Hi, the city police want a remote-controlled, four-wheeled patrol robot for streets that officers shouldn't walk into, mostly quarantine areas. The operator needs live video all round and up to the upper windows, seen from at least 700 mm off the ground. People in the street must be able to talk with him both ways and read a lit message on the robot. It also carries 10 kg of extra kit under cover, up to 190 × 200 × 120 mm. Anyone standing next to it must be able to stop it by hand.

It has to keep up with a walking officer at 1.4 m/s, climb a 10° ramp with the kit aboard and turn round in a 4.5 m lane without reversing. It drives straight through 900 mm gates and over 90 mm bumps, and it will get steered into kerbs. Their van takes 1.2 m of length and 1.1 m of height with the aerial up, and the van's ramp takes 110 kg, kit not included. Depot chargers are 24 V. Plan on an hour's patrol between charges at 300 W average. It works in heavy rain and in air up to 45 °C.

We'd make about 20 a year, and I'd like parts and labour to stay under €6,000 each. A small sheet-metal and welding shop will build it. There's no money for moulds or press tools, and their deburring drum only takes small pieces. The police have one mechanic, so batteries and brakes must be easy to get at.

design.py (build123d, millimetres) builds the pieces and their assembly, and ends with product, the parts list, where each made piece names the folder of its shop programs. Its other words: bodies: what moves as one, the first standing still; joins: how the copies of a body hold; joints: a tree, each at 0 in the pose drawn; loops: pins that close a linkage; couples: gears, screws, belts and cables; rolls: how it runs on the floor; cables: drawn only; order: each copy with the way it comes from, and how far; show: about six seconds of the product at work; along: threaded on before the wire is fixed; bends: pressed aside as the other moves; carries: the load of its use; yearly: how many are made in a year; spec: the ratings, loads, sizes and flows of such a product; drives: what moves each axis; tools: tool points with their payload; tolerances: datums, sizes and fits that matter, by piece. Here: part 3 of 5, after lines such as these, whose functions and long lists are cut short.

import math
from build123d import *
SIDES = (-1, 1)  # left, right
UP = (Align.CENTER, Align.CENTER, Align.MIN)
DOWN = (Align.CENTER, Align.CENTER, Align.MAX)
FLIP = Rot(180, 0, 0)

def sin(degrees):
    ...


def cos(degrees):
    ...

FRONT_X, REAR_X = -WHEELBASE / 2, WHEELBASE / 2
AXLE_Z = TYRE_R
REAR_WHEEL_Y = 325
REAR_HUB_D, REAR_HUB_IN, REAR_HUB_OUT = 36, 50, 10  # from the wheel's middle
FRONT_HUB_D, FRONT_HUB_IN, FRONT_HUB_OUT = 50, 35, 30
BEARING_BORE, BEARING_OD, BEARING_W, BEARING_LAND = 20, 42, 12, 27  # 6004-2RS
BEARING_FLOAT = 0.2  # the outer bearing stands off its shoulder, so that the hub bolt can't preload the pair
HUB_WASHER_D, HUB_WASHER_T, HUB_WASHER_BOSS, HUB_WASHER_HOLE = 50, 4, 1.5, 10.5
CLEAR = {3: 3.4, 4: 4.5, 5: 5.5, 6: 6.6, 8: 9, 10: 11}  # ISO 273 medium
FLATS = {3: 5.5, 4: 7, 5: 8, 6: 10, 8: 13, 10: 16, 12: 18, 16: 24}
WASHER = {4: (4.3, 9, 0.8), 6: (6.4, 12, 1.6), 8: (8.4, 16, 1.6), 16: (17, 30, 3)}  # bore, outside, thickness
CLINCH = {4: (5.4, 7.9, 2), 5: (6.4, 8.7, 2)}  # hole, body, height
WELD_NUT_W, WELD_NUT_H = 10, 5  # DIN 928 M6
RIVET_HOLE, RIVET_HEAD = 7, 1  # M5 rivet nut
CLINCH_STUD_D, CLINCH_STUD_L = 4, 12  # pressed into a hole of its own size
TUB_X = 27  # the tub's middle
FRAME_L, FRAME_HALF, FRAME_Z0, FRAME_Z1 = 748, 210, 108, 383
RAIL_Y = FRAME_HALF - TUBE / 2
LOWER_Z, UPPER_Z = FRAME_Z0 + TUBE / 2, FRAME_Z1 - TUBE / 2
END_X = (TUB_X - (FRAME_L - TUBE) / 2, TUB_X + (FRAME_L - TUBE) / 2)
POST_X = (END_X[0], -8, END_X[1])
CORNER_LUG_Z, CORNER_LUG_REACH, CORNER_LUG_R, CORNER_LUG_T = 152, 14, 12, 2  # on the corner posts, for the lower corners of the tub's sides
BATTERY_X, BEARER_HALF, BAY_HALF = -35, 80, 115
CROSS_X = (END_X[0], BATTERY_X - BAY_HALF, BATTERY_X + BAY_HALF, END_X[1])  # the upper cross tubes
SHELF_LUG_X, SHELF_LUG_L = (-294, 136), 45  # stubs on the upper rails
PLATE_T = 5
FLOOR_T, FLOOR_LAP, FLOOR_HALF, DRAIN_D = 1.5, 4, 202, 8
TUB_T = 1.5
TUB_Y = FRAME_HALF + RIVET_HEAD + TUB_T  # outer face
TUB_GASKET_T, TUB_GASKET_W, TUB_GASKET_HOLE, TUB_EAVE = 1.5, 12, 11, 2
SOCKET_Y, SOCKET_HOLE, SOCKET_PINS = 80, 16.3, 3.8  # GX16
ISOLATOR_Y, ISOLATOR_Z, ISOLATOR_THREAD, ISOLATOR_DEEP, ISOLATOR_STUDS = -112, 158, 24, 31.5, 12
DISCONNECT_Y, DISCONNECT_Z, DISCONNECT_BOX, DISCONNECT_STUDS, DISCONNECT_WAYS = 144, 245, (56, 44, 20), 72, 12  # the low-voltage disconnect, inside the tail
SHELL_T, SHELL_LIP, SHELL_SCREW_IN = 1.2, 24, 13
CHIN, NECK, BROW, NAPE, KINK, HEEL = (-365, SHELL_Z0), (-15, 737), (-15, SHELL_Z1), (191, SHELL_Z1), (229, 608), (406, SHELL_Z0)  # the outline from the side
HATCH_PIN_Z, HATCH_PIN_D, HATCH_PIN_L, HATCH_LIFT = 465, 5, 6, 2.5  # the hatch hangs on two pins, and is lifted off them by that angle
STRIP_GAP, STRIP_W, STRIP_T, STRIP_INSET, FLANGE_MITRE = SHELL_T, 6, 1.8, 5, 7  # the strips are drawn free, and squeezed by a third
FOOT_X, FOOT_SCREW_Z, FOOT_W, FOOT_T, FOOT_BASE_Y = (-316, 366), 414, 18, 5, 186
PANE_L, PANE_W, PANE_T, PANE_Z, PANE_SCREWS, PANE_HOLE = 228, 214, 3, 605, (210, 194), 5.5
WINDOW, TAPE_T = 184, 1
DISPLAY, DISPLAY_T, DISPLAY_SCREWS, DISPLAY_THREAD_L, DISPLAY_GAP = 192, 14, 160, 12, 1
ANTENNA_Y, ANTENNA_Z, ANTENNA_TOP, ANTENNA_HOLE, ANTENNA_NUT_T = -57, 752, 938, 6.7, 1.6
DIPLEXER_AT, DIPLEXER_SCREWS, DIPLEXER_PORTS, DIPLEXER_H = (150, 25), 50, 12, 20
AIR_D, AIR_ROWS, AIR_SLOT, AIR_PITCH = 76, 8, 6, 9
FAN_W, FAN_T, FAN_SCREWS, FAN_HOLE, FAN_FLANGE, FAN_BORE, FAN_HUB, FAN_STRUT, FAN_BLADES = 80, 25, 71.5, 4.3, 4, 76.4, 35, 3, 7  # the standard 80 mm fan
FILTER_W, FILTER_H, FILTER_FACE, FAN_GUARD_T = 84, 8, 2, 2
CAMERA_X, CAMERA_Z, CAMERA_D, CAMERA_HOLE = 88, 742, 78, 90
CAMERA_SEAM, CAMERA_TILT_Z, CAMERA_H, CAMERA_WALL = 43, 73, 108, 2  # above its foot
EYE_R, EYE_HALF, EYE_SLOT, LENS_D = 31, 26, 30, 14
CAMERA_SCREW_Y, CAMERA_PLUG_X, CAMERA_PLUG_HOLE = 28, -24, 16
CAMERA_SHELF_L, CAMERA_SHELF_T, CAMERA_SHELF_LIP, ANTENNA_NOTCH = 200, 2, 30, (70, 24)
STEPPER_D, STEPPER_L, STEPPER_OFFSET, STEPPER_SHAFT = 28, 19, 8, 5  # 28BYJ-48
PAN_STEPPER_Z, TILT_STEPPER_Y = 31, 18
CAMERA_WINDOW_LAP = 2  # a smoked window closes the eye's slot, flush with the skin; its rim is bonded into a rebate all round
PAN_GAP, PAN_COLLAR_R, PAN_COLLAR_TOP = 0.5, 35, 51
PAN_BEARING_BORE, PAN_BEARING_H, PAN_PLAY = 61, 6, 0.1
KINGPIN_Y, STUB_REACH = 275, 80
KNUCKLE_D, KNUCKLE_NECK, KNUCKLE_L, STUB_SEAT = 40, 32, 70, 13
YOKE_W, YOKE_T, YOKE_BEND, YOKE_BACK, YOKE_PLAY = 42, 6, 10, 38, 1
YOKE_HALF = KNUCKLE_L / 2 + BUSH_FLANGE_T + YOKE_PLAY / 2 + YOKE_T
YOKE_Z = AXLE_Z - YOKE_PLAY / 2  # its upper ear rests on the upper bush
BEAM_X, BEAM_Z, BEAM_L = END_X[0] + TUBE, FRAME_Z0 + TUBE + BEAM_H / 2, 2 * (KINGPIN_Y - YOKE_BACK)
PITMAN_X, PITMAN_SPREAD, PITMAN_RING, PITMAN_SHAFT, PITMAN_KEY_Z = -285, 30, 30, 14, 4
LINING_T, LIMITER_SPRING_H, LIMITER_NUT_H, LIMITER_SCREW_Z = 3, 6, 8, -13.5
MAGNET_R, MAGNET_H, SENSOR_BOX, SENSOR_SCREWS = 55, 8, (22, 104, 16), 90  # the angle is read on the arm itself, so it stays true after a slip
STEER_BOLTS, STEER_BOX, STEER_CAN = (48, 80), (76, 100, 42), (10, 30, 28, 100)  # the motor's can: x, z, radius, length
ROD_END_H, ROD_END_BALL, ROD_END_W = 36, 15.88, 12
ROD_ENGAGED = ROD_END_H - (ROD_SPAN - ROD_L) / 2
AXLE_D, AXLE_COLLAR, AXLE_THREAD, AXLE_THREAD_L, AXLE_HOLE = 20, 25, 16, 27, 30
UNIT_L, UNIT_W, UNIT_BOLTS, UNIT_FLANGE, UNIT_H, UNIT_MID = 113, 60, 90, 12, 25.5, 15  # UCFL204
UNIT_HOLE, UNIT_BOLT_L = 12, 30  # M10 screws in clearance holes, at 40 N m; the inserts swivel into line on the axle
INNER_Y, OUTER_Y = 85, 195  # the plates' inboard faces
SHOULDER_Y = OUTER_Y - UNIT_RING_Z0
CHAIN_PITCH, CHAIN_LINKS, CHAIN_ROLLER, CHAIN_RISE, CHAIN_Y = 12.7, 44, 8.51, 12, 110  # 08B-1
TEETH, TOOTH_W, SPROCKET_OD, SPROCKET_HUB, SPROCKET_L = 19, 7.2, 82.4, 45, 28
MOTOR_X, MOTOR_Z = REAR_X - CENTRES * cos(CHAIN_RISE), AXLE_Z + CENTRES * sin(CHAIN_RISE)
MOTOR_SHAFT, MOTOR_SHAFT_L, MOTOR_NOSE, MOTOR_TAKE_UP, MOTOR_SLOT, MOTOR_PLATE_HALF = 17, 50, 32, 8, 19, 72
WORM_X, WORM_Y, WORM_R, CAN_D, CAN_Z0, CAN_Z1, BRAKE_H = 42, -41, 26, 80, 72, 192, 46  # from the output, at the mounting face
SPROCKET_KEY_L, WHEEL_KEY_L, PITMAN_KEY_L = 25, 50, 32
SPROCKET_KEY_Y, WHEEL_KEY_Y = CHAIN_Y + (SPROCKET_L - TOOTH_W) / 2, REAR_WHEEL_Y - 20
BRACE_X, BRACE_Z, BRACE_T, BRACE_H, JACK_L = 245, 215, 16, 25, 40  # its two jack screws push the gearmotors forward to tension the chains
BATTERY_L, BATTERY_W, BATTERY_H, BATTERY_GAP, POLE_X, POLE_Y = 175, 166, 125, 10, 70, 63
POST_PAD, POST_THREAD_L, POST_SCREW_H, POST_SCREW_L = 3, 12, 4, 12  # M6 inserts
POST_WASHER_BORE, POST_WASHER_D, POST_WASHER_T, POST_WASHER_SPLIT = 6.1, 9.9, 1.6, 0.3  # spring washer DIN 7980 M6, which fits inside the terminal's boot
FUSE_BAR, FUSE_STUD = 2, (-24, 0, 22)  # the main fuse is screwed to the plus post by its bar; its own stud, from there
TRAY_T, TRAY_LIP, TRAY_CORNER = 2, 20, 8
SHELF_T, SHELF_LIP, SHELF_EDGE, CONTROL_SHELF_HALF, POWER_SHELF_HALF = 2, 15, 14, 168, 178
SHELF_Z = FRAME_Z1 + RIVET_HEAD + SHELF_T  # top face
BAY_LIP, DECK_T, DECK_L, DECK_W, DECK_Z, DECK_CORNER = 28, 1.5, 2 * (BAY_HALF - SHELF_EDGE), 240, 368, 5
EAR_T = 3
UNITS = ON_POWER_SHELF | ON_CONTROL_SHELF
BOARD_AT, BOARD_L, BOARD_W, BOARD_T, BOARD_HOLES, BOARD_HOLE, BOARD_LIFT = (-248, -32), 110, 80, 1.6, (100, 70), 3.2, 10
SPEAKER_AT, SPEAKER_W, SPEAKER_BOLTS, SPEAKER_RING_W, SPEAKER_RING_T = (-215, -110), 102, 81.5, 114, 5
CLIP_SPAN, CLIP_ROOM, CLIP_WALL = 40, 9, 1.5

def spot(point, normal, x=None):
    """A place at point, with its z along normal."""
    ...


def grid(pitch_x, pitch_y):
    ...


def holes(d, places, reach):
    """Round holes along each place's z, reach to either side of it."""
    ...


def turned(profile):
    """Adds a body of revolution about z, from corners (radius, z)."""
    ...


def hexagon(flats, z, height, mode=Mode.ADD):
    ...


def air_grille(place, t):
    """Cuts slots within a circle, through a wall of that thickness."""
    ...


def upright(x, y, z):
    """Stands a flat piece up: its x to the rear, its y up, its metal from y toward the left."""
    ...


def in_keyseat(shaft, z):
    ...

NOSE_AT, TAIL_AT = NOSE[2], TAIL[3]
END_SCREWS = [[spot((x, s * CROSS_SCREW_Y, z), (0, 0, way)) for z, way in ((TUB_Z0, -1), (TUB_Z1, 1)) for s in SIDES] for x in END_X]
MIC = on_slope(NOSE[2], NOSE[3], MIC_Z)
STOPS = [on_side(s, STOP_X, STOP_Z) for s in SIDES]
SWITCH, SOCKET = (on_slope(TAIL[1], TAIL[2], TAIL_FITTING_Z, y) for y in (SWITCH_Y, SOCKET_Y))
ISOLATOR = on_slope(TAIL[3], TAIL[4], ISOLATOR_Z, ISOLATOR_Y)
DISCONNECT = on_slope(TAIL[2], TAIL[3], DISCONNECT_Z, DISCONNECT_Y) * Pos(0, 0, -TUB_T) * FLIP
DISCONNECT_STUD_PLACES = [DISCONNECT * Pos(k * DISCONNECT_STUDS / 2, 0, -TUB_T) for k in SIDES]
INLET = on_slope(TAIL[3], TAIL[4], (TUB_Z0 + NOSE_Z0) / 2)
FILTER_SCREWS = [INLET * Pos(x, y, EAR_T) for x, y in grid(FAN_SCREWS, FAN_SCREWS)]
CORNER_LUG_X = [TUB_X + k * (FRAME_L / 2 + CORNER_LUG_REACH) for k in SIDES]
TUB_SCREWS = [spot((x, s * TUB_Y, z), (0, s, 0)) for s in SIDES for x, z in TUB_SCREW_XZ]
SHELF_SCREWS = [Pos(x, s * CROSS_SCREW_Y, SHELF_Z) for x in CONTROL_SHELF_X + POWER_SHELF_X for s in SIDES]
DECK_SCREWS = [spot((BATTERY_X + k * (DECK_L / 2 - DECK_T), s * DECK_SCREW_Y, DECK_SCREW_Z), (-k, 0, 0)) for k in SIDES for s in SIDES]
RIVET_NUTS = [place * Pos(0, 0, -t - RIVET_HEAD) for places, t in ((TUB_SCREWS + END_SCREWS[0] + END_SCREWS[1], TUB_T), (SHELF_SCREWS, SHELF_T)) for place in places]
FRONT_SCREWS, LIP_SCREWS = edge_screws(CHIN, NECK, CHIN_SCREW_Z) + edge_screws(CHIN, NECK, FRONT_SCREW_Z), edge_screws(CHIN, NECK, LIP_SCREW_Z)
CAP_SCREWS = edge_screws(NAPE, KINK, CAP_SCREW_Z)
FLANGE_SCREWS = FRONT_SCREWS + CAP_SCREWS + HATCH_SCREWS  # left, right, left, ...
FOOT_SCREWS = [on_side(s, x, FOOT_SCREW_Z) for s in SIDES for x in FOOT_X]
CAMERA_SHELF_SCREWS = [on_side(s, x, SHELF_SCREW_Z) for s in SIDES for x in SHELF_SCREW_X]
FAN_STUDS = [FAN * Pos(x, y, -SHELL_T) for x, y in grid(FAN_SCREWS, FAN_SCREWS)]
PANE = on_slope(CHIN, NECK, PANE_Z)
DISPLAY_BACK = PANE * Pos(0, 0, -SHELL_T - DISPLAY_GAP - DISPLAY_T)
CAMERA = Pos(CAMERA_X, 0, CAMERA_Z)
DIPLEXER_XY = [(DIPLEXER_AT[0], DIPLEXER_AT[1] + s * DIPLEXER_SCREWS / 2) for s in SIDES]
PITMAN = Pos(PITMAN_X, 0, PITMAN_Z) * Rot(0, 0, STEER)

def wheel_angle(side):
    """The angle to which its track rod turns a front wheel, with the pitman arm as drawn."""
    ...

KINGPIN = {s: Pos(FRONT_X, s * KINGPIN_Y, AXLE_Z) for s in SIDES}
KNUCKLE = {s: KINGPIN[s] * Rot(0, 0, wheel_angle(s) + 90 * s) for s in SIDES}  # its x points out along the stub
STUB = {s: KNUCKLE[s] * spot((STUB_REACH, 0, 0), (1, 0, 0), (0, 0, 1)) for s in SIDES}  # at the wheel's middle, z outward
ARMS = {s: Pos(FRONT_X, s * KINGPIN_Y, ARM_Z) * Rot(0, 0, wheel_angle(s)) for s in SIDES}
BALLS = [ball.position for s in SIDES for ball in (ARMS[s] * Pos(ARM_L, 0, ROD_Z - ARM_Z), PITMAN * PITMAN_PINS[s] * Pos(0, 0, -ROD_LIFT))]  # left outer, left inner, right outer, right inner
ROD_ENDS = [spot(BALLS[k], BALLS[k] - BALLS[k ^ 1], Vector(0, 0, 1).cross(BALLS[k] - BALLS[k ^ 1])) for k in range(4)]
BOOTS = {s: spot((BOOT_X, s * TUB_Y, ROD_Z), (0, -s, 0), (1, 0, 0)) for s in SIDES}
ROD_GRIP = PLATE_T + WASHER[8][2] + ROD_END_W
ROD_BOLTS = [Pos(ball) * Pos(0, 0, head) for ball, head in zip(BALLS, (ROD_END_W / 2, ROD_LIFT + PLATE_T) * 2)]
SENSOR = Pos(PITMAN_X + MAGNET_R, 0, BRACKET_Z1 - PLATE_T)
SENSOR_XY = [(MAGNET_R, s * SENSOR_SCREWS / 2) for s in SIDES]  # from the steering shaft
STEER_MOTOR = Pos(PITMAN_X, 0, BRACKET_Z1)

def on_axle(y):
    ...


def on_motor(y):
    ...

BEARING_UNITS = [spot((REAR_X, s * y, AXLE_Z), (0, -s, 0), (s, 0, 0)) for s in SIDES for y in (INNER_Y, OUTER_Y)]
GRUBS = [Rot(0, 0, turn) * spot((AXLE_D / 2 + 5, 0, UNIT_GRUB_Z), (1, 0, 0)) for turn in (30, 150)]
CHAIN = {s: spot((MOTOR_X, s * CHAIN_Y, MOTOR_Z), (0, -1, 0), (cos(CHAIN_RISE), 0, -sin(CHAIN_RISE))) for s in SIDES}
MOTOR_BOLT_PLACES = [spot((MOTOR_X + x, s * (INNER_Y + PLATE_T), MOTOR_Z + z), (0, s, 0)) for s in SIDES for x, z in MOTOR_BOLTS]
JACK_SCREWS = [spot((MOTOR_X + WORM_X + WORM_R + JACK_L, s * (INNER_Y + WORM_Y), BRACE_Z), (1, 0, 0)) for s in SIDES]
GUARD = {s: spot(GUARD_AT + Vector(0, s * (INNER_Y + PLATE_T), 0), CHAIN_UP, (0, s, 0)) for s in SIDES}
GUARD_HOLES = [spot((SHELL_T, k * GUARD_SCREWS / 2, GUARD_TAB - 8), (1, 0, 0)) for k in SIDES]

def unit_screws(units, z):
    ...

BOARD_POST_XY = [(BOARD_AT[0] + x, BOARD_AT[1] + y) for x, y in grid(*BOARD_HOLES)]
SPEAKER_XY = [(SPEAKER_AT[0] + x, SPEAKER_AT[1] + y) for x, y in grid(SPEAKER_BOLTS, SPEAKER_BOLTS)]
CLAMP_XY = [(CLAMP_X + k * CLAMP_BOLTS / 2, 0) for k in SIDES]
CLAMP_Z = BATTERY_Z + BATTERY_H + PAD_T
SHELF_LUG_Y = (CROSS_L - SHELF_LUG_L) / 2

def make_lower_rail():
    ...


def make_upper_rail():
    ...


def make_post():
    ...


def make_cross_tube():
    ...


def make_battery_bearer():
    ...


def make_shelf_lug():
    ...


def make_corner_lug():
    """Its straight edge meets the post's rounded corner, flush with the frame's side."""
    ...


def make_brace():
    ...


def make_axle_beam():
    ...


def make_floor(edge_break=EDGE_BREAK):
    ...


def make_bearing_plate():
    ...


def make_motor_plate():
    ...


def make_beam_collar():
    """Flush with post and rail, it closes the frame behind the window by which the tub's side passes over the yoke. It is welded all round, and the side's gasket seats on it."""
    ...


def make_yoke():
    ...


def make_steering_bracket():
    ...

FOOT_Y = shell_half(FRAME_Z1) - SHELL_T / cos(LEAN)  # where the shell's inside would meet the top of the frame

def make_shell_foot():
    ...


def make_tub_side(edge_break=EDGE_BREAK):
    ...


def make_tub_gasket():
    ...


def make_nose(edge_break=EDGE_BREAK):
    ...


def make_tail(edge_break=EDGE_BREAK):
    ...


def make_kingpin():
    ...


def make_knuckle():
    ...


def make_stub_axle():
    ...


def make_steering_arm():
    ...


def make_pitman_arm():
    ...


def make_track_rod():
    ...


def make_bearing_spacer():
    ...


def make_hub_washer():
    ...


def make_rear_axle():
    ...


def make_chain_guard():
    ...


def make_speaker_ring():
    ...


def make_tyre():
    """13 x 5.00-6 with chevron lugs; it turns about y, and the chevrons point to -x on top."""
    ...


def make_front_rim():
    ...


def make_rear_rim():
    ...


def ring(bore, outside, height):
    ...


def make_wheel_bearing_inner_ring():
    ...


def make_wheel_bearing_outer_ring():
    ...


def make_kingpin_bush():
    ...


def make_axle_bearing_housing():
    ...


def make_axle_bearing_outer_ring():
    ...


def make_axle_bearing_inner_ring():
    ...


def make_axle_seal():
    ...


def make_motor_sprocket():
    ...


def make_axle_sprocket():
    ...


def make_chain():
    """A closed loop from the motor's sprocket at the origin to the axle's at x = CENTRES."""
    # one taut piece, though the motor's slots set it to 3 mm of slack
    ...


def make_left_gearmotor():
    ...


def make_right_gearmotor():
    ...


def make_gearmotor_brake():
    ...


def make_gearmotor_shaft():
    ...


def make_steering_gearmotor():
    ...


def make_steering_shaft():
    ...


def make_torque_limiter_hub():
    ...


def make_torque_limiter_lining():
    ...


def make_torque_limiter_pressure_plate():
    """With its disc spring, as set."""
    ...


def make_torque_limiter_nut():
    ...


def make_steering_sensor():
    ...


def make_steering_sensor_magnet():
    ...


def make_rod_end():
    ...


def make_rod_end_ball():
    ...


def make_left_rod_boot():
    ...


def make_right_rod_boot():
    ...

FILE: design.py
def egg(inset):
    """Half the section of the camera's head from the seam up, inset from its skin. The crown is a sphere about the eye, and the flank runs into it without a crease."""
    r, ball, hem = CAMERA_D / 2 - inset, CAMERA_H - CAMERA_TILT_Z - inset, CAMERA_SEAM + PAN_GAP
    lean = 2 * math.degrees(math.atan2(r - ball, CAMERA_TILT_Z - hem))
    with BuildSketch(Plane.XZ) as section:
        with BuildLine():
            flank = TangentArc((r, hem), (ball * cos(lean), CAMERA_TILT_Z + ball * sin(lean)), tangent=(0, 1))
            crown = TangentArc((0, CAMERA_H - inset), flank @ 1, tangent=(1, 0))
            Polyline(crown @ 0, (0, hem), flank @ 0)
        make_face()
    return section.sketch


def eye_slot(width):
    """Adds the room of the slot for the lens, over the front and the crown."""
    reach = CAMERA_D / 2 + 1
    with Locations((0, 0, CAMERA_TILT_Z)):
        Box(reach, width, reach, align=(Align.MAX, Align.CENTER, Align.MIN))
        Cylinder(width / 2, reach, align=UP, rotation=(0, 0, 90))
        Cylinder(width / 2, reach, align=UP, rotation=(0, -90, 0))


def window_room():
    """The slot, and the rebate round it in the inner half of the wall."""
    with BuildPart(mode=Mode.PRIVATE) as room:
        eye_slot(EYE_SLOT + 2 * CAMERA_WINDOW_LAP)
        revolve(egg(CAMERA_WALL / 2), Axis.Z, mode=Mode.INTERSECT)
        eye_slot(EYE_SLOT)
    return room.part


def make_camera_housing():
    r, floor, spigot, roof = CAMERA_D / 2, CAMERA_SEAM - 6, PAN_BEARING_BORE / 2 - PAN_PLAY, PAN_COLLAR_TOP + 2 * PAN_GAP
    with BuildPart() as housing:
        revolve(egg(0), Axis.Z)
        with BuildPart(mode=Mode.SUBTRACT):  # the room inside, less the eye's pivots
            revolve(egg(CAMERA_WALL), Axis.Z)
            with Locations(*[spot((0, s * (EYE_HALF + 0.3), CAMERA_TILT_Z), (0, s, 0)) for s in SIDES]):
                Cylinder(5, r, align=UP, mode=Mode.SUBTRACT)
        add(window_room(), mode=Mode.SUBTRACT)
        # the floor and spigot, and the roof over the base's collar
        turned([(0, PAN_STEPPER_Z + 2), (5, PAN_STEPPER_Z + 2), (5, floor), (spigot, floor), (spigot, roof), (r - CAMERA_WALL / 2, roof),
                (r - CAMERA_WALL / 2, roof + CAMERA_WALL), (spigot - CAMERA_WALL, roof + CAMERA_WALL), (spigot - CAMERA_WALL, floor + 3), (0, floor + 3)])
        holes(STEPPER_SHAFT, [(0, 0, floor)], 6)
        holes(STEPPER_SHAFT, [spot((0, 0, CAMERA_TILT_Z), (0, 1, 0))], EYE_HALF + 7)
        holes(8, [(-12, -6, floor)], 4)  # for the eye's lead
    return housing.part


def make_camera_window():
    with BuildPart() as window:
        revolve(egg(0), Axis.Z)
        revolve(egg(CAMERA_WALL), Axis.Z, mode=Mode.SUBTRACT)
        add(window_room(), mode=Mode.INTERSECT)
    return window.part


def make_camera_eye():
    with BuildPart() as eye:
        Sphere(EYE_R, rotation=(90, 90, 0))
        Box(2 * EYE_R, 2 * EYE_HALF, 2 * EYE_R, mode=Mode.INTERSECT)
        with BuildPart(mode=Mode.SUBTRACT):
            Sphere(EYE_R - CAMERA_WALL, rotation=(90, 90, 0))
            with Locations((0, (TILT_STEPPER_Y + CAMERA_WALL - EYE_HALF) / 2, 0)):
                Box(2 * EYE_R, TILT_STEPPER_Y + EYE_HALF - CAMERA_WALL, 2 * EYE_R, mode=Mode.INTERSECT)
        with Locations(spot((0, -EYE_HALF, 0), (0, -1, 0))):
            Cylinder(STEPPER_SHAFT / 2 - 0.1, 6, align=UP)
        holes(STEPPER_SHAFT + 0.4, [spot((0, EYE_HALF, 0), (0, 1, 0))], 10)
        holes(LENS_D, [spot((-EYE_R, 0, 0), (1, 0, 0))], 5)
        holes(16, [(0, -10, -EYE_R)], 8)  # for its lead
    return eye.part


def make_camera_lens():
    with BuildPart() as lens:
        with Locations(spot((-13, 0, 0), (-1, 0, 0), (0, 1, 0))):
            Cylinder(LENS_D / 2, EYE_R - 13.5, align=UP)
            Box(26, 26, 1.6, align=DOWN)  # the sensor's board
        holes(LENS_D - 5, [spot((-EYE_R, 0, 0), (1, 0, 0))], 1.5)
    return lens.part


def make_camera_stepper():
    with BuildPart() as stepper:
        with Locations((STEPPER_OFFSET, 0, 0)):
            Cylinder(STEPPER_D / 2, STEPPER_L, align=DOWN)
        holes(STEPPER_SHAFT + 0.06, [(0, 0, 0)], 5)
    return stepper.part


def stepper_shaft(length):
    with BuildPart() as shaft:
        with Locations((0, 0, -4.9)):
            Cylinder(STEPPER_SHAFT / 2, length + 4.9, align=UP)
    return shaft.part


def make_camera_pan_shaft():
    return stepper_shaft(9)


def make_camera_tilt_shaft():
    return stepper_shaft(14)

# ======== Bought: fittings in the panels

def make_antenna():
    lean = math.degrees(math.atan2(KINK[0] - NAPE[0], NAPE[1] - KINK[1]))
    with BuildPart() as antenna:
        Cylinder(5.5, 8, align=UP)
        with Locations(spot((0, 0, 8), (-cos(lean), 0, sin(lean)))):  # the knuckle, folded upright
            Sphere(6.5)
            rise = ANTENNA_TOP - ANTENNA_Z - 8 * sin(lean)
            for z0, z1, r0, r1 in ((0, 0.3, 5, 6), (0.3, 0.66, 6, 5), (0.66, 0.74, 5, 3.6), (0.74, 1, 3.6, 3)):
                with Locations((0, 0, z0 * rise)):
                    Cone(r0, r1, (z1 - z0) * rise, align=UP)
        holes(6.35, [(0, 0, 0)], 7)  # SMA, 1/4-36
    return antenna.part


def make_antenna_socket():
    with BuildPart() as socket:
        Cylinder(3.175, SHELL_T + ANTENNA_NUT_T + 6, align=UP)
        hexagon(8, -2, 2)
        Cylinder(2.2, 10, align=DOWN)
    return socket.part


def make_antenna_nut():
    with BuildPart() as nut:
        hexagon(8, 0, ANTENNA_NUT_T)
        holes(6.35, [(0, 0, 0)], ANTENNA_NUT_T)
    return nut.part


def make_diplexer():
    with BuildPart() as diplexer:
        with BuildSketch():
            RectangleRounded(26, DIPLEXER_SCREWS + 12, 4)
            with GridLocations(0, DIPLEXER_SCREWS, 1, 2):
                Circle(CLEAR[4] / 2, mode=Mode.SUBTRACT)
        extrude(amount=EAR_T)
        Box(26, 3 * DIPLEXER_PORTS, DIPLEXER_H - 8, align=UP)
        with GridLocations(0, DIPLEXER_PORTS, 1, 3):
            Cylinder(3.175, DIPLEXER_H, align=UP)  # SMA
    return diplexer.part


def make_microphone():
    with BuildPart() as microphone:
        Cylinder(12, 2, align=UP)
        Cylinder(10, 20, align=DOWN)
        holes(18, [(0, 0, 2)], 5)  # the mesh lies deep
    return microphone.part


def make_microphone_nut():
    with BuildPart() as nut:
        hexagon(24, 0, 4)
        holes(20, [(0, 0, 0)], 4)
    return nut.part


def make_stop_button_body():
    with BuildPart() as body:
        Cylinder(14.75, 11, align=UP)
        fillet(body.edges().group_by(Axis.Z)[-1], 1.2)
        Cylinder(11, 13, align=DOWN)
        holes(18.3, [(0, 0, 11)], 6)
    return body.part


def make_stop_button_head():
    with BuildPart() as head:
        with Locations((0, 0, 20)):
            Cylinder(20, 19, align=UP)
        fillet(head.edges().group_by(Axis.Z)[-1], 7)
        fillet(head.edges().group_by(Axis.Z)[0], 1.5)
        with Locations((0, 0, 10.2)):
            Cylinder(9.1, 12, align=UP)
    return head.part


def make_stop_button_nut():
    with BuildPart() as nut:
        Cylinder(14.5, 6, align=UP)
        with PolarLocations(14.5, 12):
            Cylinder(1.45, 6, align=UP, mode=Mode.SUBTRACT)
        holes(22, [(0, 0, 0)], 6)
    return nut.part


def make_stop_button_contacts():
    with BuildPart() as contacts:
        with Locations((0, 0, -13)):
            Box(29.5, 29.5, 6, align=DOWN)
        with Locations((0, -5, -19), (0, 5, -19)):
            Box(38, 9.7, 28, align=DOWN)
        holes(6.5, [(x, y, -47) for x, y in grid(28, 10)], 1)
    return contacts.part


def make_power_switch():
    with BuildPart() as body:
        Cylinder(11.5, 2, align=UP)
        fillet(body.edges().group_by(Axis.Z)[-1], 1)
        Cylinder(9.85, 14, align=DOWN)
        with BuildSketch(Plane.XZ):  # sprung wings behind the panel
            Polygon((-9.8, -TUB_T), (-10.6, -TUB_T - 0.5), (-9.5, -13), (9.5, -13), (10.6, -TUB_T - 0.5), (9.8, -TUB_T), align=None)
        extrude(amount=2, both=True)
        holes(16.6, [(0, 0, 0)], 4)
        with Locations((0, 0, -14)):
            with GridLocations(0, 5.5, 1, 3):
                Box(4.8, 0.8, 8, align=DOWN)
    return body.part


def make_power_switch_rocker():
    with BuildPart() as rocker:
        with Locations((0, 0, -4)):
            Cylinder(8.25, 12, align=UP)
        with Locations(Location((0, 0, 5), (0, 12, 0))):
            Box(30, 30, 10, align=UP, mode=Mode.SUBTRACT)
    return rocker.part


def make_charge_socket():
    with BuildPart() as socket:
        Cylinder(8, 11.5, align=UP)
        Cylinder(9.5, 2.5, align=DOWN)
        Cylinder(8, 7.5, align=DOWN)
        holes(13.2, [(0, 0, 11.5)], 3)
        with PolarLocations(SOCKET_PINS, 3):  # its contacts are live, so they are sleeves deep in the insert
            Cylinder(1, 12, align=DOWN)
            with Locations((0, 0, 11.5)):
                Cylinder(1.1, 10, align=DOWN, mode=Mode.SUBTRACT)
    return socket.part


def make_charge_socket_nut():
    with BuildPart() as nut:
        hexagon(18, 0, 2)
        holes(16, [(0, 0, 0)], 2)
    return nut.part


def make_charge_socket_cap():
    with BuildPart() as cap:
        Cylinder(9.5, 9, align=UP)
        chamfer(cap.edges().group_by(Axis.Z)[-1], 1)
        with PolarLocations(9.7, 18):
            Cylinder(0.6, 9, align=UP, mode=Mode.SUBTRACT)
        holes(16, [(0, 0, 0)], 7)
    return cap.part


def make_display():
    with BuildPart() as display:
        Box(DISPLAY, DISPLAY, DISPLAY_T, align=UP)
        Box(70, 50, 12, align=DOWN)  # its Wi-Fi controller
        holes(4, grid(DISPLAY_SCREWS, DISPLAY_SCREWS), DISPLAY_THREAD_L)  # M4
    return display.part


def make_loudspeaker():
    with BuildPart() as speaker:
        with BuildSketch():
            Circle(SPEAKER_W / 2)
            with Locations(*grid(SPEAKER_BOLTS, SPEAKER_BOLTS)):
                Circle(4.5)
            make_hull()
            Circle(45, mode=Mode.SUBTRACT)
        extrude(amount=0.8)
        turned([(0, -37), (29, -37), (30, -34), (30, -24), (29, -21), (33, -21), (46, 0), (46, 0.8), (50, 0.8), (50, 2), (44, 2), (40, 4), (36, 1), (15, -17), (8, -13), (0, -12)])  # magnet, basket and cone
        holes(CLEAR[4], grid(SPEAKER_BOLTS, SPEAKER_BOLTS), 2)
        with Locations((-3, 33, -21), (3, 33, -21)):
            Box(2.4, 14, 0.6)
    return speaker.part


# ======== Bought: fan and air filter

def make_fan_frame():
    """It blows out through z = 0."""
    with BuildPart() as frame:
        with BuildSketch(Plane.XY, Plane.XY.offset(FAN_T - FAN_FLANGE)):
            RectangleRounded(FAN_W, FAN_W, 3.5)
        extrude(amount=FAN_FLANGE)
        Cylinder(FAN_W / 2 - 0.2, FAN_T, align=UP)
        holes(FAN_BORE, [(0, 0, 0)], FAN_T)
        holes(FAN_HOLE, grid(FAN_SCREWS, FAN_SCREWS), FAN_T)
        Cylinder(FAN_HUB / 2, FAN_STRUT, align=UP)  # the motor's base
        with PolarLocations(0, 2, angular_range=180):
            Box(FAN_BORE + 1, 4, FAN_STRUT, align=UP)
    return frame.part


def make_fan_rotor():
    low, high = FAN_STRUT + 0.4, FAN_T - 0.5
    with BuildPart() as rotor:
        with Locations((0, 0, (low + high) / 2)):
            with PolarLocations(FAN_BORE / 4, FAN_BLADES):  # flat blades
                Box(FAN_BORE / 2, 26, 1.2, rotation=(45, 0, 0))
            Cylinder(FAN_HUB / 2, high - low)
            Cylinder(FAN_BORE / 2 - 1, high - low, mode=Mode.INTERSECT)
    return rotor.part


def make_fan_guard():
    """Keeps fingers and leads out of the blades; its four pegs are pushed into the fan's inner flange."""
    with BuildPart() as guard:
        with BuildSketch(Plane.XY.offset(FAN_GUARD_T)):
            RectangleRounded(FAN_W, FAN_W, 3.5)
            for ring in range(4):
                Circle(FAN_BORE / 2 - ring * AIR_PITCH, mode=Mode.SUBTRACT)
                Circle(FAN_BORE / 2 - (ring + 1) * AIR_PITCH + FAN_GUARD_T)
            with PolarLocations(0, 2, angular_range=180):
                Rectangle(FAN_W, FAN_GUARD_T)
        extrude(amount=FAN_GUARD_T)
        with Locations(*grid(FAN_SCREWS, FAN_SCREWS)):
            Cylinder(3.5, FAN_GUARD_T, align=UP)
            Cylinder(FAN_HOLE / 2 + 0.04, FAN_FLANGE, align=DOWN)
    return guard.part


def make_air_filter():
    """A guard that holds the mat against the wall."""
    with BuildPart() as guard:
        with BuildSketch():
            RectangleRounded(FILTER_W, FILTER_W, 6)
        extrude(amount=FILTER_H)
        holes(FAN_W, [(0, 0, 0)], FILTER_H - FILTER_FACE)
        air_grille(Pos(0, 0, FILTER_H), FILTER_FACE)
        holes(CLEAR[4], grid(FAN_SCREWS, FAN_SCREWS), FILTER_H)
        holes(9, [(x, y, FILTER_H) for x, y in grid(FAN_SCREWS, FAN_SCREWS)], FILTER_H - EAR_T)
    return guard.part


def make_air_filter_mat():
    with BuildPart() as mat:
        Cylinder(FAN_W / 2, FILTER_H - FILTER_FACE, align=UP)
    return mat.part


# ======== Bought: batteries and modules

def make_battery():
    with BuildPart() as battery:
        with BuildSketch():
            RectangleRounded(BATTERY_L, BATTERY_W, 5)
        extrude(amount=BATTERY_H)
        chamfer(battery.edges().group_by(Axis.Z)[0], 1.5)
        with Locations(*[(POLE_X, s * POLE_Y, BATTERY_H) for s in SIDES]):
            Cylinder(8, POST_PAD, align=UP)
        holes(6, [(POLE_X, s * POLE_Y, BATTERY_H + POST_PAD) for s in SIDES], POST_THREAD_L)  # M6
        with BuildSketch(Plane.XZ):  # its carrying strap
            with Locations((0, BATTERY_H)):
                RectangleRounded(130, 56, 20)
                RectangleRounded(126, 52, 18, mode=Mode.SUBTRACT)
        extrude(amount=12, both=True)
    return battery.part


STUD_H = 10


def studs(places, z):
    """Adds terminal studs, each with its nut."""
    with BuildSketch(Plane.XY.offset(z)) as nuts:
        with Locations(*places):
            RegularPolygon(5, 6, major_radius=False)
    extrude(nuts.sketch, STUD_H / 2)
    with Locations(*[(x, y, z) for x, y in places]):
        Cylinder(3, STUD_H, align=UP)


def module(name, length, width, height):
    """Adds a module's case with its screw ears."""
    screws = UNITS[name][1]
    with BuildSketch() as foot:
        RectangleRounded(max(length, 2 * screws[-1][0] + 12), max(width, 2 * screws[-1][1] + 12), 4)
        with Locations(*screws):
            Circle(CLEAR[4] / 2 + 0.25, mode=Mode.SUBTRACT)
    extrude(foot.sketch, EAR_T)
    with BuildSketch() as case:
        RectangleRounded(length, width, 4)
    extrude(case.sketch, height)


def terminals(places, z, size=(9, 9, 9)):
    """Adds screw terminals or sockets."""
    with Locations(*[(x, y, z) for x, y in places]):
        Box(*size, align=UP)


def make_main_fuse():
    """A cube fuse in its insulated holder."""
    x, y, z = FUSE_STUD
    with BuildPart() as fuse:
        with BuildSketch():
            SlotCenterPoint((x / 2, 0), (0, 0), 18)
            Circle(CLEAR[6] / 2, mode=Mode.SUBTRACT)
        extrude(amount=FUSE_BAR)
        with Locations((x, y, -POST_PAD)):
            Box(22, 22, POST_PAD + z, align=UP)
        studs([(x, y)], z)
    return fuse.part


def make_terminal_boot():
    with BuildPart() as boot:
        turned([(5.3, 0), (10, 0), (10, 10), (6, 16), (3.7, 16), (3.7, STUD_H + 2), (5.3, STUD_H + 2)])  # stretched over the hexagon's corners
    return boot.part


def make_bypass_diode():
    with BuildPart() as diode:
        module("Bypass diode", 25, 20, 10)
        terminals([(-7, 0), (7, 0)], 10, (9, 9, 4))  # anode, cathode
    return diode.part


def make_isolator():
    with BuildPart() as isolator:
        turned([(0, 14), (10, 14), (10, 10), (ISOLATOR_THREAD / 2, 10), (ISOLATOR_THREAD / 2, -TUB_T), (24, -TUB_T), (24, 3 - ISOLATOR_DEEP), (21, -ISOLATOR_DEEP), (0, -ISOLATOR_DEEP)])
        with Locations(*[(0, s * ISOLATOR_STUDS, -ISOLATOR_DEEP) for s in SIDES]):
            Cylinder(4, STUD_H, align=DOWN)
        with BuildSketch(Plane.XY.offset(14)):  # the knob's blade
            SlotOverall(19, 6)
        extrude(amount=14)
    return isolator.part


def make_isolator_nut():
    with BuildPart() as nut:
        hexagon(30, 0, 6)
        holes(ISOLATOR_THREAD, [(0, 0, 0)], 6)
    return nut.part


def make_low_voltage_disconnect():
    length, width, height = DISCONNECT_BOX
    with BuildPart() as disconnect:
        with BuildSketch():
            RectangleRounded(DISCONNECT_STUDS + 12, width, 4)
            with GridLocations(DISCONNECT_STUDS, 0, 2, 1):
                Circle(CLEAR[4] / 2 + 0.25, mode=Mode.SUBTRACT)
        extrude(amount=EAR_T)
        with BuildSketch():
            RectangleRounded(length, width, 4)
        extrude(amount=height)
        terminals([(0, k * DISCONNECT_WAYS) for k in (1, 0, -1)], height)  # in, out, minus
    return disconnect.part


def make_contactor():
    with BuildPart() as contactor:
        module("Contactor", 52, 52, 8)
        Cylinder(25, 52, align=UP)
        studs([(0, -14), (0, 14)], 52)
        terminals([(-28, 0)], 22, (12, 14, 8))  # coil
    return contactor.part


def make_motor_driver():
    with BuildPart() as driver:
        module("Motor driver", 66, 84, 12)
        with Locations((0, 0, 12)):
            with GridLocations(0, 9, 1, 9):
                Box(30, 2, 16, align=UP)  # fins
        terminals([(-25, -24), (-25, 24), *((25, y) for y in (-30, -14, 14, 30))], 12, (13, 13, 14))
        terminals([(-25, 0)], 12)
    return driver.part


def make_fuse_block():
    with BuildPart() as block:
        module("Fuse block", 80, 40, 16)
        terminals([(x, 6) for x in (-18, -6, 6, 18)], 16, (5, 19, 12))  # blade fuses
        terminals([(x, -13) for x in (-18, -6, 6, 18)], 16, (9, 9, 5))
        studs([(33, -10), (33, 10)], 16)
    return block.part


def make_branch_fuses():
    with BuildPart() as holder:
        module("Branch fuses", 48, 46, 16)
        terminals([(0, y) for y in (-14, 0, 14)], 16, (19, 5, 12))  # blade fuses: steering, charging, auxiliaries
        terminals([(-17, -14), *((17, y) for y in (-14, 0, 14))], 16, (9, 9, 5))
        terminals([(-17, 7)], 16, (9, 23, 5))  # the last two have one feed
    return holder.part


def make_steering_driver():
    with BuildPart() as driver:
        module("Steering driver", 44, 62, 10)
        terminals([(-15, 0), (15, -15)], 10)  # motor, signals
        terminals([(15, 15)], 10, (9, 16, 9))  # supply
        with Locations((0, 20, 10)):
            Cylinder(5, 14, align=UP)
    return driver.part


def converter(name):
    with BuildPart() as potted:
        module(name, 52, 56, 18)
        with Locations((0, 0, 18)):
            with GridLocations(0, 8, 1, 6):
                Box(22, 2, 5, align=UP)
        terminals([(-19, 14), (19, -14), (19, 14)], 18)  # input, and two outlets
    return potted.part


def make_converter_12_v():
    return converter("Converter 12 V")


def make_converter_5_v():
    return converter("Converter 5 V")


def make_receiver():
    with BuildPart() as receiver:
        module("Receiver", 26, 44, 14)
        terminals([(0, 14)], 14, (16, 8, 5))
        with Locations((0, -12, 14)):
            Cylinder(3.175, 10, align=UP)  # SMA
    return receiver.part


def make_router():
    with BuildPart() as router:
        module("Router", 86, 58, 24)
        terminals([(-30, -15), (-30, 15), (30, -15)], 24, (12, 12, 3))  # supply, microphone, line out
        with Locations((0, 15, 24)):
            Cylinder(3.175, 8, align=UP)  # SMA
    return router.part


def make_amplifier():
    with BuildPart() as amplifier:
        module("Amplifier", 46, 56, 12)
        terminals([(-15, -20), (15, -20), (15, 20)], 12)  # loudspeaker, supply, line in
        with Locations((0, 0, 12)):
            with GridLocations(5, 0, 4, 1):
                Box(1.5, 20, 10, align=UP)
    return amplifier.part


def make_cable_clip():
    with BuildPart() as clip:
        Box(18, CLIP_SPAN + 10, CLIP_WALL, align=UP)
        Box(8, CLIP_SPAN + 2 * CLIP_WALL, CLIP_ROOM + 2 * CLIP_WALL, align=UP)
        with BuildSketch(Plane.YZ):
            with Locations((0, CLIP_WALL + CLIP_ROOM / 2)):
                RectangleRounded(CLIP_SPAN, CLIP_ROOM, 1)
            with Locations((CLIP_SPAN / 2, CLIP_WALL + CLIP_ROOM / 2)):  # its bar springs open at this end
                Rectangle(4 * CLIP_WALL, 1)
        extrude(amount=4, both=True, mode=Mode.SUBTRACT)
    return clip.part


# ======== Standard fasteners

def shank(d, length):
    return [(0, -length), (d / 2 - 0.1 * d, -length), (d / 2, 0.1 * d - length), (d / 2, 0)]


def make_button_screw(d, length):
    head, key = {3: (2.85, 2), 4: (3.8, 2.5), 5: (4.75, 3), 10: (8.75, 6)}[d]
    with BuildPart() as screw:
        with BuildSketch(Plane.XZ):
            with BuildLine():
                Polyline((0.38 * d, 0.55 * d), (0, 0.55 * d), *shank(d, length), (head, 0), (head, 0.08 * d))
                ThreePointArc((head, 0.08 * d), (0.74 * head, 0.37 * d), (0.38 * d, 0.55 * d))
            make_face()
        revolve(axis=Axis.Z)
        hexagon(key, 0.2 * d, d, Mode.SUBTRACT)
    return screw.part


def make_cap_screw(d, length):
    head = {6: 5, 8: 6.5}[d]
    with BuildPart() as screw:
        turned([*shank(d, length), (head, 0), (head, 0.9 * d), (head - 0.5, d), (0, d)])
        hexagon({6: 5, 8: 6}[d], 0.45 * d, d, Mode.SUBTRACT)
    return screw.part


def make_hex_bolt(d, length):
    with BuildPart() as bolt:
        turned([*shank(d, length), (0, 0)])
        hexagon(FLATS[d], 0, {6: POST_SCREW_H, 8: 5.3, 10: 6.4}[d])
    return bolt.part


def make_flange_bolt():
    with BuildPart() as bolt:
        turned([*shank(8, 20), (9, 0), (9, 1.2), (6, 2.6), (0, 2.6)])  # DIN 6921
        hexagon(FLATS[8], 0, 8.1)
    return bolt.part


def make_flange_nut():
    with BuildPart() as nut:
        turned([(0, 0), (10.9, 0), (10.9, 1.5), (7, 3), (0, 3)])  # DIN 6923
        hexagon(15, 0, 10)
        holes(10, [(0, 0, 0)], 10)
    return nut.part


def make_clinch_stud():
    with BuildPart() as stud:
        turned([*((r, -z) for r, z in shank(CLINCH_STUD_D, CLINCH_STUD_L)), (0, 0)])
    return stud.part


def make_thumb_screw():
    with BuildPart() as screw:
        turned([*shank(5, 16), (6, 0), (6, 4), (5, 5), (0, 5)])
        with PolarLocations(6.2, 16):
            Cylinder(0.6, 5, align=UP, mode=Mode.SUBTRACT)
    return screw.part


def make_hatch_pin():
    with BuildPart() as pin:
        turned([*shank(HATCH_PIN_D, HATCH_PIN_L), (0, 0)])
    return pin.part


def make_weld_nut():
    with BuildPart() as nut:
        Box(WELD_NUT_W, WELD_NUT_W, WELD_NUT_H, align=UP)
        holes(6, [(0, 0, 0)], WELD_NUT_H)
    return nut.part


def make_set_screw(length):
    with BuildPart() as screw:
        turned([*shank(6, length), (0, 0)])
        hexagon(3, -2, 2, Mode.SUBTRACT)
    return screw.part


def make_lock_nut(d):
    metal, whole = {4: (3.2, 5), 6: (5.2, 7), 8: (6.8, 9.2), 12: (10.8, 14.4), 16: (14.8, 19.6)}[d]
    with BuildPart() as nut:
        hexagon(FLATS[d], 0, metal)
        with Locations((0, 0, metal)):
            Cone(0.47 * FLATS[d], 0.4 * FLATS[d], whole - metal, align=UP)
        holes(d, [(0, 0, 0)], whole)
    return nut.part


def make_jam_nut():
    with BuildPart() as nut:
        hexagon(FLATS[8], 0, 4)
        holes(8, [(0, 0, 0)], 4)
    return nut.part


def make_washer(d):
    return ring(*WASHER[d])


def make_terminal_spring_washer():
    """Pressed flat, as under its tightened screw."""
    with BuildPart() as washer:
        Cylinder(POST_WASHER_D / 2, POST_WASHER_T, align=UP)
        Cylinder(POST_WASHER_BORE / 2, POST_WASHER_T, align=UP, mode=Mode.SUBTRACT)
        with Locations(Location((POST_WASHER_D / 2, 0, POST_WASHER_T / 2), (30, 0, 0))):  # the slanting split
            Box(POST_WASHER_D / 2, POST_WASHER_SPLIT, 4 * POST_WASHER_T, mode=Mode.SUBTRACT)
    return washer.part


def make_clinch_nut(d):
    hole, body, height = CLINCH[d]
    with BuildPart() as nut:
        turned([(d / 2, -0.9), (hole / 2, -0.9), (hole / 2, 0), (body / 2, 0), (body / 2, height), (d / 2, height)])
    return nut.part


def make_rivet_nut():
    with BuildPart() as nut:
        turned([(2.8, RIVET_HEAD), (5, RIVET_HEAD), (5, 0), (RIVET_HOLE / 2, 0), (RIVET_HOLE / 2, -11.6), (3.1, -12), (2.5, -12), (2.5, -6.5), (2.8, -6.5)])  # as set, but without its bulge behind the wall
    return nut.part


def make_flange_rivet_nut():
    with BuildPart() as nut:
        turned([(2.8, STRIP_GAP), (5, STRIP_GAP), (5, 0), (RIVET_HOLE / 2, 0), (RIVET_HOLE / 2, -16), (2.5, -17), (0, -17), (0, -15.5), (2.5, -15.5), (2.5, -6.5), (2.8, -6.5)])  # likewise without its bulge
    return nut.part


def make_standoff(d, length):
    with BuildPart() as standoff:
        hexagon(FLATS[d], 0, length)
        holes(d, [(0, 0, 0), (0, 0, length)], min(length / 2, 10))
    return standoff.part


def make_key(width, length):
    with BuildPart() as key:
        with BuildSketch():
            SlotOverall(length, width)
        extrude(amount=width)
        chamfer(key.edges().group_by(Axis.Z)[0] + key.edges().group_by(Axis.Z)[-1], 0.3)
    return key.part


# ======== Assembly

def lifted(places, z):
    return [place * Pos(0, 0, z) for place in places]


def behind(places, depth):
    """The places of nuts on the far side of what those screws go through."""
    return [place * Pos(0, 0, -depth) * FLIP for place in places]


def copies(piece, places):
    return [place * piece for place in places]


def unit_place(name):
    return Pos(*UNITS[name][0], SHELF_Z)


UNIT_NUTS = [unit * Pos(k * UNIT_BOLTS / 2, 0, UNIT_FLANGE) for unit in BEARING_UNITS for k in SIDES]
UNIT_BOLT_PLACES = behind(UNIT_NUTS, PLATE_T + UNIT_FLANGE)
JACK_NUTS = [spot((BRACE_X + BRACE_T / 2, screw.position.Y, BRACE_Z), (1, 0, 0)) for screw in JACK_SCREWS]
GRUB_PLACES = [unit * grub for unit in BEARING_UNITS for grub in GRUBS]
SPROCKET_SCREWS = [shaft(s * CHAIN_Y) * spot((0, d / 2 + 10, SPROCKET_L / 2), (0, 1, 0)) for shaft, d in ((on_axle, AXLE_D), (on_motor, MOTOR_SHAFT)) for s in SIDES]
PITMAN_SCREW = PITMAN * spot((0, PITMAN_SHAFT / 2 + 10, LIMITER_SCREW_Z), (0, 1, 0))
SENSOR_SCREW_PLACES = [STEER_MOTOR * Pos(x, y, 0) for x, y in SENSOR_XY]
GUARD_SCREW_PLACES = [GUARD[s] * hole for s in SIDES for hole in GUARD_HOLES]
STEER_BOLT_PLACES = [STEER_MOTOR * Pos(x, y, STEER_BOX[2]) for x, y in grid(*STEER_BOLTS)]
BUSHES = [KINGPIN[s] * turn * Pos(0, 0, KNUCKLE_L / 2) for s in SIDES for turn in (Rot(0, 0, 0), FLIP)]
KINGPIN_SEATS = [Pos(FRONT_X, s * KINGPIN_Y, YOKE_Z - YOKE_HALF + YOKE_T) for s in SIDES]
WHEEL_BEARINGS = [STUB[s] * Pos(0, 0, z) for s in SIDES for z in (-FRONT_HUB_IN, FRONT_HUB_OUT - BEARING_W + BEARING_FLOAT)]
HUB_WASHERS = [STUB[s] * Pos(0, 0, FRONT_HUB_OUT + BEARING_FLOAT) for s in SIDES]
HUB_BOLTS = lifted(HUB_WASHERS, HUB_WASHER_BOSS + HUB_WASHER_T)
AXLE_WASHERS = [on_axle(s * (REAR_WHEEL_Y + REAR_HUB_OUT)) for s in SIDES]
AXLE_NUTS = lifted(AXLE_WASHERS, WASHER[16][2])
ROD_WASHERS = [Pos(ball) * turn * Pos(0, 0, ROD_END_W / 2) for ball, turn in zip(BALLS, (FLIP, Rot(0, 0, 0)) * 2)]
JAM_NUTS = behind(ROD_ENDS, ROD_END_H)
SPEAKER = Pos(*SPEAKER_AT, FRAME_Z0 + SPEAKER_RING_T + 0.8) * Rot(0, 0, 90) * FLIP
SPEAKER_SCREWS = [Pos(x, y, FRAME_Z0 - FLOOR_T) * FLIP for x, y in SPEAKER_XY]
SPEAKER_NUTS = behind(SPEAKER_SCREWS, FLOOR_T + SPEAKER_RING_T + 0.8)
CLAMP_WASHERS = [Pos(x, y, CLAMP_Z + TRAY_T) for x, y in CLAMP_XY]
MODULE_SCREWS = unit_screws(UNITS, SHELF_Z + EAR_T)
BOARD_Z = SHELF_Z + BOARD_LIFT
BOARD_SCREWS = [Pos(x, y, SHELF_Z - SHELF_T) * FLIP for x, y in BOARD_POST_XY] + [Pos(x, y, BOARD_Z + BOARD_T) for x, y in BOARD_POST_XY]
PANE_WASHERS = [PANE * Pos(x, y, TAPE_T + PANE_T) for x, y in grid(*PANE_SCREWS)]
PANE_NUTS = behind(PANE_WASHERS, PANE_T + TAPE_T + 2 * SHELL_T)
DISPLAY_SCREW_PLACES = [DISPLAY_BACK * Pos(x, y, -SHELL_T) * FLIP for x, y in grid(DISPLAY_SCREWS, DISPLAY_SCREWS)]
CAMERA_SCREWS = [CAMERA * Pos(0, s * CAMERA_SCREW_Y, -CAMERA_SHELF_T) * FLIP for s in SIDES]
DIPLEXER_SCREW_PLACES = [Pos(x, y, CAMERA_Z) for x, y in DIPLEXER_XY]
SHELL_SCREWS = LIP_SCREWS + CAMERA_SHELF_SCREWS + FOOT_SCREWS
SHELL_NUTS = behind(LIP_SCREWS, 2 * SHELL_T + STRIP_GAP) + behind(CAMERA_SHELF_SCREWS, SHELL_T + CAMERA_SHELF_T)
FLANGE_NUTS = lifted(FLANGE_SCREWS, -SHELL_T - STRIP_GAP)
PANEL_SCREWS = TUB_SCREWS + END_SCREWS[0] + END_SCREWS[1] + SHELF_SCREWS + FRONT_SCREWS + CAP_SCREWS
FILTER_NUTS, DECK_NUTS = behind(FILTER_SCREWS, EAR_T + TUB_T), behind(DECK_SCREWS, DECK_T + SHELF_T)
FAN_NUTS, DISCONNECT_NUTS = lifted(FAN_STUDS, SHELL_T + FAN_FLANGE), lifted(DISCONNECT_STUD_PLACES, TUB_T + EAR_T)

if __name__ == "__main__":
    tyre = make_tyre()
    assembly = Compound(children=[
        *copies(make_lower_rail(), [spot((TUB_X, s * RAIL_Y, LOWER_Z), (0, s, 0), (1, 0, 0)) for s in SIDES]),  # Lower rail
        *copies(make_upper_rail(), [spot((TUB_X, s * RAIL_Y, UPPER_Z), (0, s, 0), (1, 0, 0)) for s in SIDES]),  # Upper rail
        *copies(make_post(), [spot((x, s * RAIL_Y, (LOWER_Z + UPPER_Z) / 2), (0, s, 0), (0, 0, 1 if x in END_X else -1)) for s in SIDES for x in POST_X]),  # Post
        *copies(make_cross_tube(), [spot((x, 0, z), (0, 0, -1 if z == LOWER_Z else 1), (0, 1, 0)) for z, row in ((LOWER_Z, END_X), (UPPER_Z, CROSS_X)) for x in row]),  # Cross tube
        *copies(make_battery_bearer(), [spot((BATTERY_X + s * BEARER_HALF, 0, LOWER_Z), (s, 0, 0), (0, 1, 0)) for s in SIDES]),  # Battery bearer
        Pos(TUB_X, 0, FRAME_Z0 - FLOOR_T) * make_floor(),  # Floor-1
        Pos(BEAM_X, 0, BEAM_Z) * Rot(0, 0, 90) * FLIP * make_axle_beam(),  # Axle beam-1
        *copies(make_beam_collar(), [upright(FRONT_X, y, AXLE_Z) for y in (TUB_T - FRAME_HALF, FRAME_HALF)]),  # Beam collar
        *copies(make_yoke(), [Pos(FRONT_X, s * KINGPIN_Y, YOKE_Z) * Rot(0, 0, 90 * s) for s in SIDES]),  # Yoke
        STEER_MOTOR * make_steering_bracket(),  # Steering bracket-1
        *copies(make_bearing_plate(), [upright(REAR_X, y, AXLE_Z) for y in (-OUTER_Y, OUTER_Y + PLATE_T)]),  # Bearing plate
        *copies(make_motor_plate(), [upright(REAR_X, y, AXLE_Z) for y in (-INNER_Y, INNER_Y + PLATE_T)]),  # Motor plate
        Pos(BRACE_X, 0, BRACE_Z) * Rot(0, 0, -90) * make_brace(),  # Brace-1
        *copies(make_shelf_lug(), [Pos(x, s * SHELF_LUG_Y, UPPER_Z) * Rot(0, 0, 90 * s) for x in SHELF_LUG_X for s in SIDES]),  # Shelf lug
        *copies(make_shell_foot(), [Pos(x, s * FOOT_Y, FRAME_Z1) * Rot(0, 0, 90 * s) for s in SIDES for x in FOOT_X]),  # Shell foot
        *copies(make_corner_lug(), [spot((x, s * FRAME_HALF, CORNER_LUG_Z), (0, s, 0), (k, 0, 0)) for s in SIDES for k, x in zip(SIDES, CORNER_LUG_X)]),  # Corner lug

        *copies(make_rivet_nut(), RIVET_NUTS),  # Rivet nut

        *copies(make_tub_side(), [upright(TUB_X, y, AXLE_Z) for y in (TUB_T - TUB_Y, TUB_Y)]),  # Tub side
        *copies(make_tub_gasket(), [upright(TUB_X, y, AXLE_Z) for y in (TUB_T + TUB_GASKET_T - TUB_Y, TUB_Y - TUB_T)]),  # Tub gasket
        Pos(NOSE_AT[0], 0, NOSE_AT[1]) * make_nose(),  # Nose-1
        Pos(TAIL_AT[0], 0, TAIL_AT[1]) * make_tail(),  # Tail-1
        *copies(make_button_screw(5, 16), PANEL_SCREWS),  # Panel screw, thread lock
        MIC * make_microphone(),  # Microphone-1
        behind([MIC], TUB_T)[0] * make_microphone_nut(),  # Microphone nut-1
        *copies(make_stop_button_body(), STOPS),  # Emergency stop body
        *copies(make_stop_button_head(), STOPS),  # Emergency stop head
        *copies(make_stop_button_nut(), behind(STOPS, SHELL_T)),  # Emergency stop nut
        *copies(make_stop_button_contacts(), STOPS),  # Emergency stop contacts
        SWITCH * make_power_switch(),  # Power switch-1
        SWITCH * make_power_switch_rocker(),  # Power switch rocker-1
        SOCKET * Pos(0, 0, -TUB_T) * make_charge_socket(),  # Charge socket-1
        SOCKET * make_charge_socket_nut(),  # Charge socket nut-1
        SOCKET * Pos(0, 0, 3) * make_charge_socket_cap(),  # Charge socket cap-1
        ISOLATOR * make_isolator(),  # Isolator-1
        ISOLATOR * make_isolator_nut(),  # Isolator nut-1
        DISCONNECT * make_low_voltage_disconnect(),  # Low-voltage disconnect-1
        INLET * make_air_filter(),  # Air filter-1
        INLET * make_air_filter_mat(),  # Air filter mat-1

        *copies(make_rear_axle(), [on_axle(s * SHOULDER_Y) for s in SIDES]),  # Rear axle
        *copies(make_axle_bearing_housing(), BEARING_UNITS),  # Axle bearing housing
        *copies(make_axle_bearing_outer_ring(), BEARING_UNITS),  # Axle bearing outer ring
        *copies(make_axle_bearing_inner_ring(), BEARING_UNITS),  # Axle bearing inner ring
        *copies(make_set_screw(5), GRUB_PLACES),  # Bearing grub screw
        *copies(make_button_screw(10, UNIT_BOLT_L), UNIT_BOLT_PLACES),  # Bearing bolt
        *copies(make_flange_nut(), UNIT_NUTS),  # Bearing nut
        *copies(make_key(6, SPROCKET_KEY_L), [on_axle(s * SPROCKET_KEY_Y) * in_keyseat(AXLE_D, 0) for s in SIDES]),  # Axle sprocket key
        *copies(make_axle_sprocket(), [on_axle(s * CHAIN_Y) for s in SIDES]),  # Axle sprocket
        Pos(MOTOR_X, -INNER_Y, MOTOR_Z) * make_left_gearmotor(),  # Left gearmotor-1
        Pos(MOTOR_X, INNER_Y, MOTOR_Z) * make_right_gearmotor(),  # Right gearmotor-1
        *copies(make_gearmotor_brake(), [Pos(MOTOR_X + WORM_X, s * (INNER_Y + WORM_Y), MOTOR_Z + CAN_Z1) for s in SIDES]),  # Gearmotor brake and encoder
        *copies(make_gearmotor_shaft(), [on_motor(s * INNER_Y) for s in SIDES]),  # Gearmotor shaft
        *copies(make_flange_bolt(), MOTOR_BOLT_PLACES),  # Motor bolt
        *copies(make_hex_bolt(8, JACK_L), JACK_SCREWS),  # Jack screw
        *copies(make_key(5, SPROCKET_KEY_L), [on_motor(s * SPROCKET_KEY_Y) * in_keyseat(MOTOR_SHAFT, 0) for s in SIDES]),  # Motor sprocket key
        *copies(make_motor_sprocket(), [on_motor(s * CHAIN_Y) for s in SIDES]),  # Motor sprocket
        *copies(make_set_screw(10), SPROCKET_SCREWS + [PITMAN_SCREW]),  # Set screw, thread lock
        *copies(make_chain(), CHAIN.values()),  # Chain
        *copies(make_chain_guard(), GUARD.values()),  # Chain guard
        *copies(make_button_screw(5, 8), GUARD_SCREW_PLACES),  # Guard screw, thread lock
        *copies(make_axle_seal(), [on_axle(s * TUB_Y) for s in SIDES]),  # Axle seal
        *copies(make_key(6, WHEEL_KEY_L), [on_axle(s * WHEEL_KEY_Y) * in_keyseat(AXLE_D, 0) for s in SIDES]),  # Wheel key
        *copies(make_rear_rim(), [on_axle(s * REAR_WHEEL_Y) for s in SIDES]),  # Rear rim
        *copies(tyre, [Pos(REAR_X, s * REAR_WHEEL_Y, AXLE_Z) for s in SIDES]),  # Rear tyre
        *copies(make_washer(16), AXLE_WASHERS),  # Axle washer
        *copies(make_lock_nut(16), AXLE_NUTS),  # Axle nut

        *copies(make_knuckle(), KNUCKLE.values()),  # Knuckle
        *copies(make_stub_axle(), STUB.values()),  # Stub axle
        *copies(make_steering_arm(), ARMS.values()),  # Steering arm
        *copies(make_kingpin_bush(), BUSHES),  # Kingpin bush
        *copies(make_kingpin(), KINGPIN_SEATS),  # Kingpin
        *copies(make_lock_nut(12), behind(KINGPIN_SEATS, YOKE_T)),  # Kingpin nut
        STEER_MOTOR * make_steering_gearmotor(),  # Steering gearmotor-1
        PITMAN * make_steering_shaft(),  # Steering shaft-1
        *copies(make_cap_screw(6, 55), STEER_BOLT_PLACES),  # Steering motor screw
        *copies(make_lock_nut(6), behind(STEER_BOLT_PLACES, STEER_BOX[2] + PLATE_T)),  # Steering motor nut
        PITMAN * in_keyseat(PITMAN_SHAFT, PITMAN_KEY_Z) * make_key(5, PITMAN_KEY_L),  # Pitman key-1
        PITMAN * make_torque_limiter_hub(),  # Torque limiter hub-1
        *copies(make_torque_limiter_lining(), [PITMAN * Pos(0, 0, z) for z in (-LINING_T, PLATE_T)]),  # Torque limiter lining
        PITMAN * make_pitman_arm(),  # Pitman arm-1
        PITMAN * Pos(0, 0, PLATE_T + LINING_T) * make_torque_limiter_pressure_plate(),  # Torque limiter pressure plate-1
        PITMAN * Pos(0, 0, PLATE_T + LINING_T + LIMITER_SPRING_H) * make_torque_limiter_nut(),  # Torque limiter nut-1
        PITMAN * Pos(MAGNET_R, 0, PLATE_T) * make_steering_sensor_magnet(),  # Steering sensor magnet-1
        SENSOR * make_steering_sensor(),  # Steering sensor-1
        *copies(make_track_rod(), lifted(ROD_ENDS[::2], ROD_ENGAGED - ROD_END_H)),  # Track rod
        BOOTS[-1] * make_left_rod_boot(),  # Left rod boot-1
        BOOTS[1] * make_right_rod_boot(),  # Right rod boot-1
        *copies(make_rod_end(), ROD_ENDS),  # Rod end
        *copies(make_rod_end_ball(), [Pos(ball) for ball in BALLS]),  # Rod end ball
        *copies(make_jam_nut(), JAM_NUTS + JACK_NUTS),  # Jam nut
        *copies(make_washer(8), ROD_WASHERS),  # Rod washer
        *copies(make_cap_screw(8, 30), ROD_BOLTS),  # Rod bolt
        *copies(make_lock_nut(8), behind(ROD_BOLTS, ROD_GRIP)),  # Rod nut
        *copies(make_front_rim(), STUB.values()),  # Front rim
        *copies(tyre, [Pos(STUB[s].position) * Rot(0, 0, wheel_angle(s)) for s in SIDES]),  # Front tyre
        *copies(make_wheel_bearing_inner_ring(), WHEEL_BEARINGS),  # Wheel bearing inner ring
        *copies(make_wheel_bearing_outer_ring(), WHEEL_BEARINGS),  # Wheel bearing outer ring
        *copies(make_bearing_spacer(), lifted(WHEEL_BEARINGS[::2], BEARING_W)),  # Bearing spacer
        *copies(make_hub_washer(), HUB_WASHERS),  # Hub washer
        *copies(make_hex_bolt(10, 25), HUB_BOLTS),  # Hub bolt, thread lock

        Pos(*SPEAKER_AT, FRAME_Z0) * make_speaker_ring(),  # Speaker ring-1
        SPEAKER * make_loudspeaker(),  # Loudspeaker-1
        *copies(make_button_screw(4, 16), SPEAKER_SCREWS + DIPLEXER_SCREW_PLACES),  # Through screw
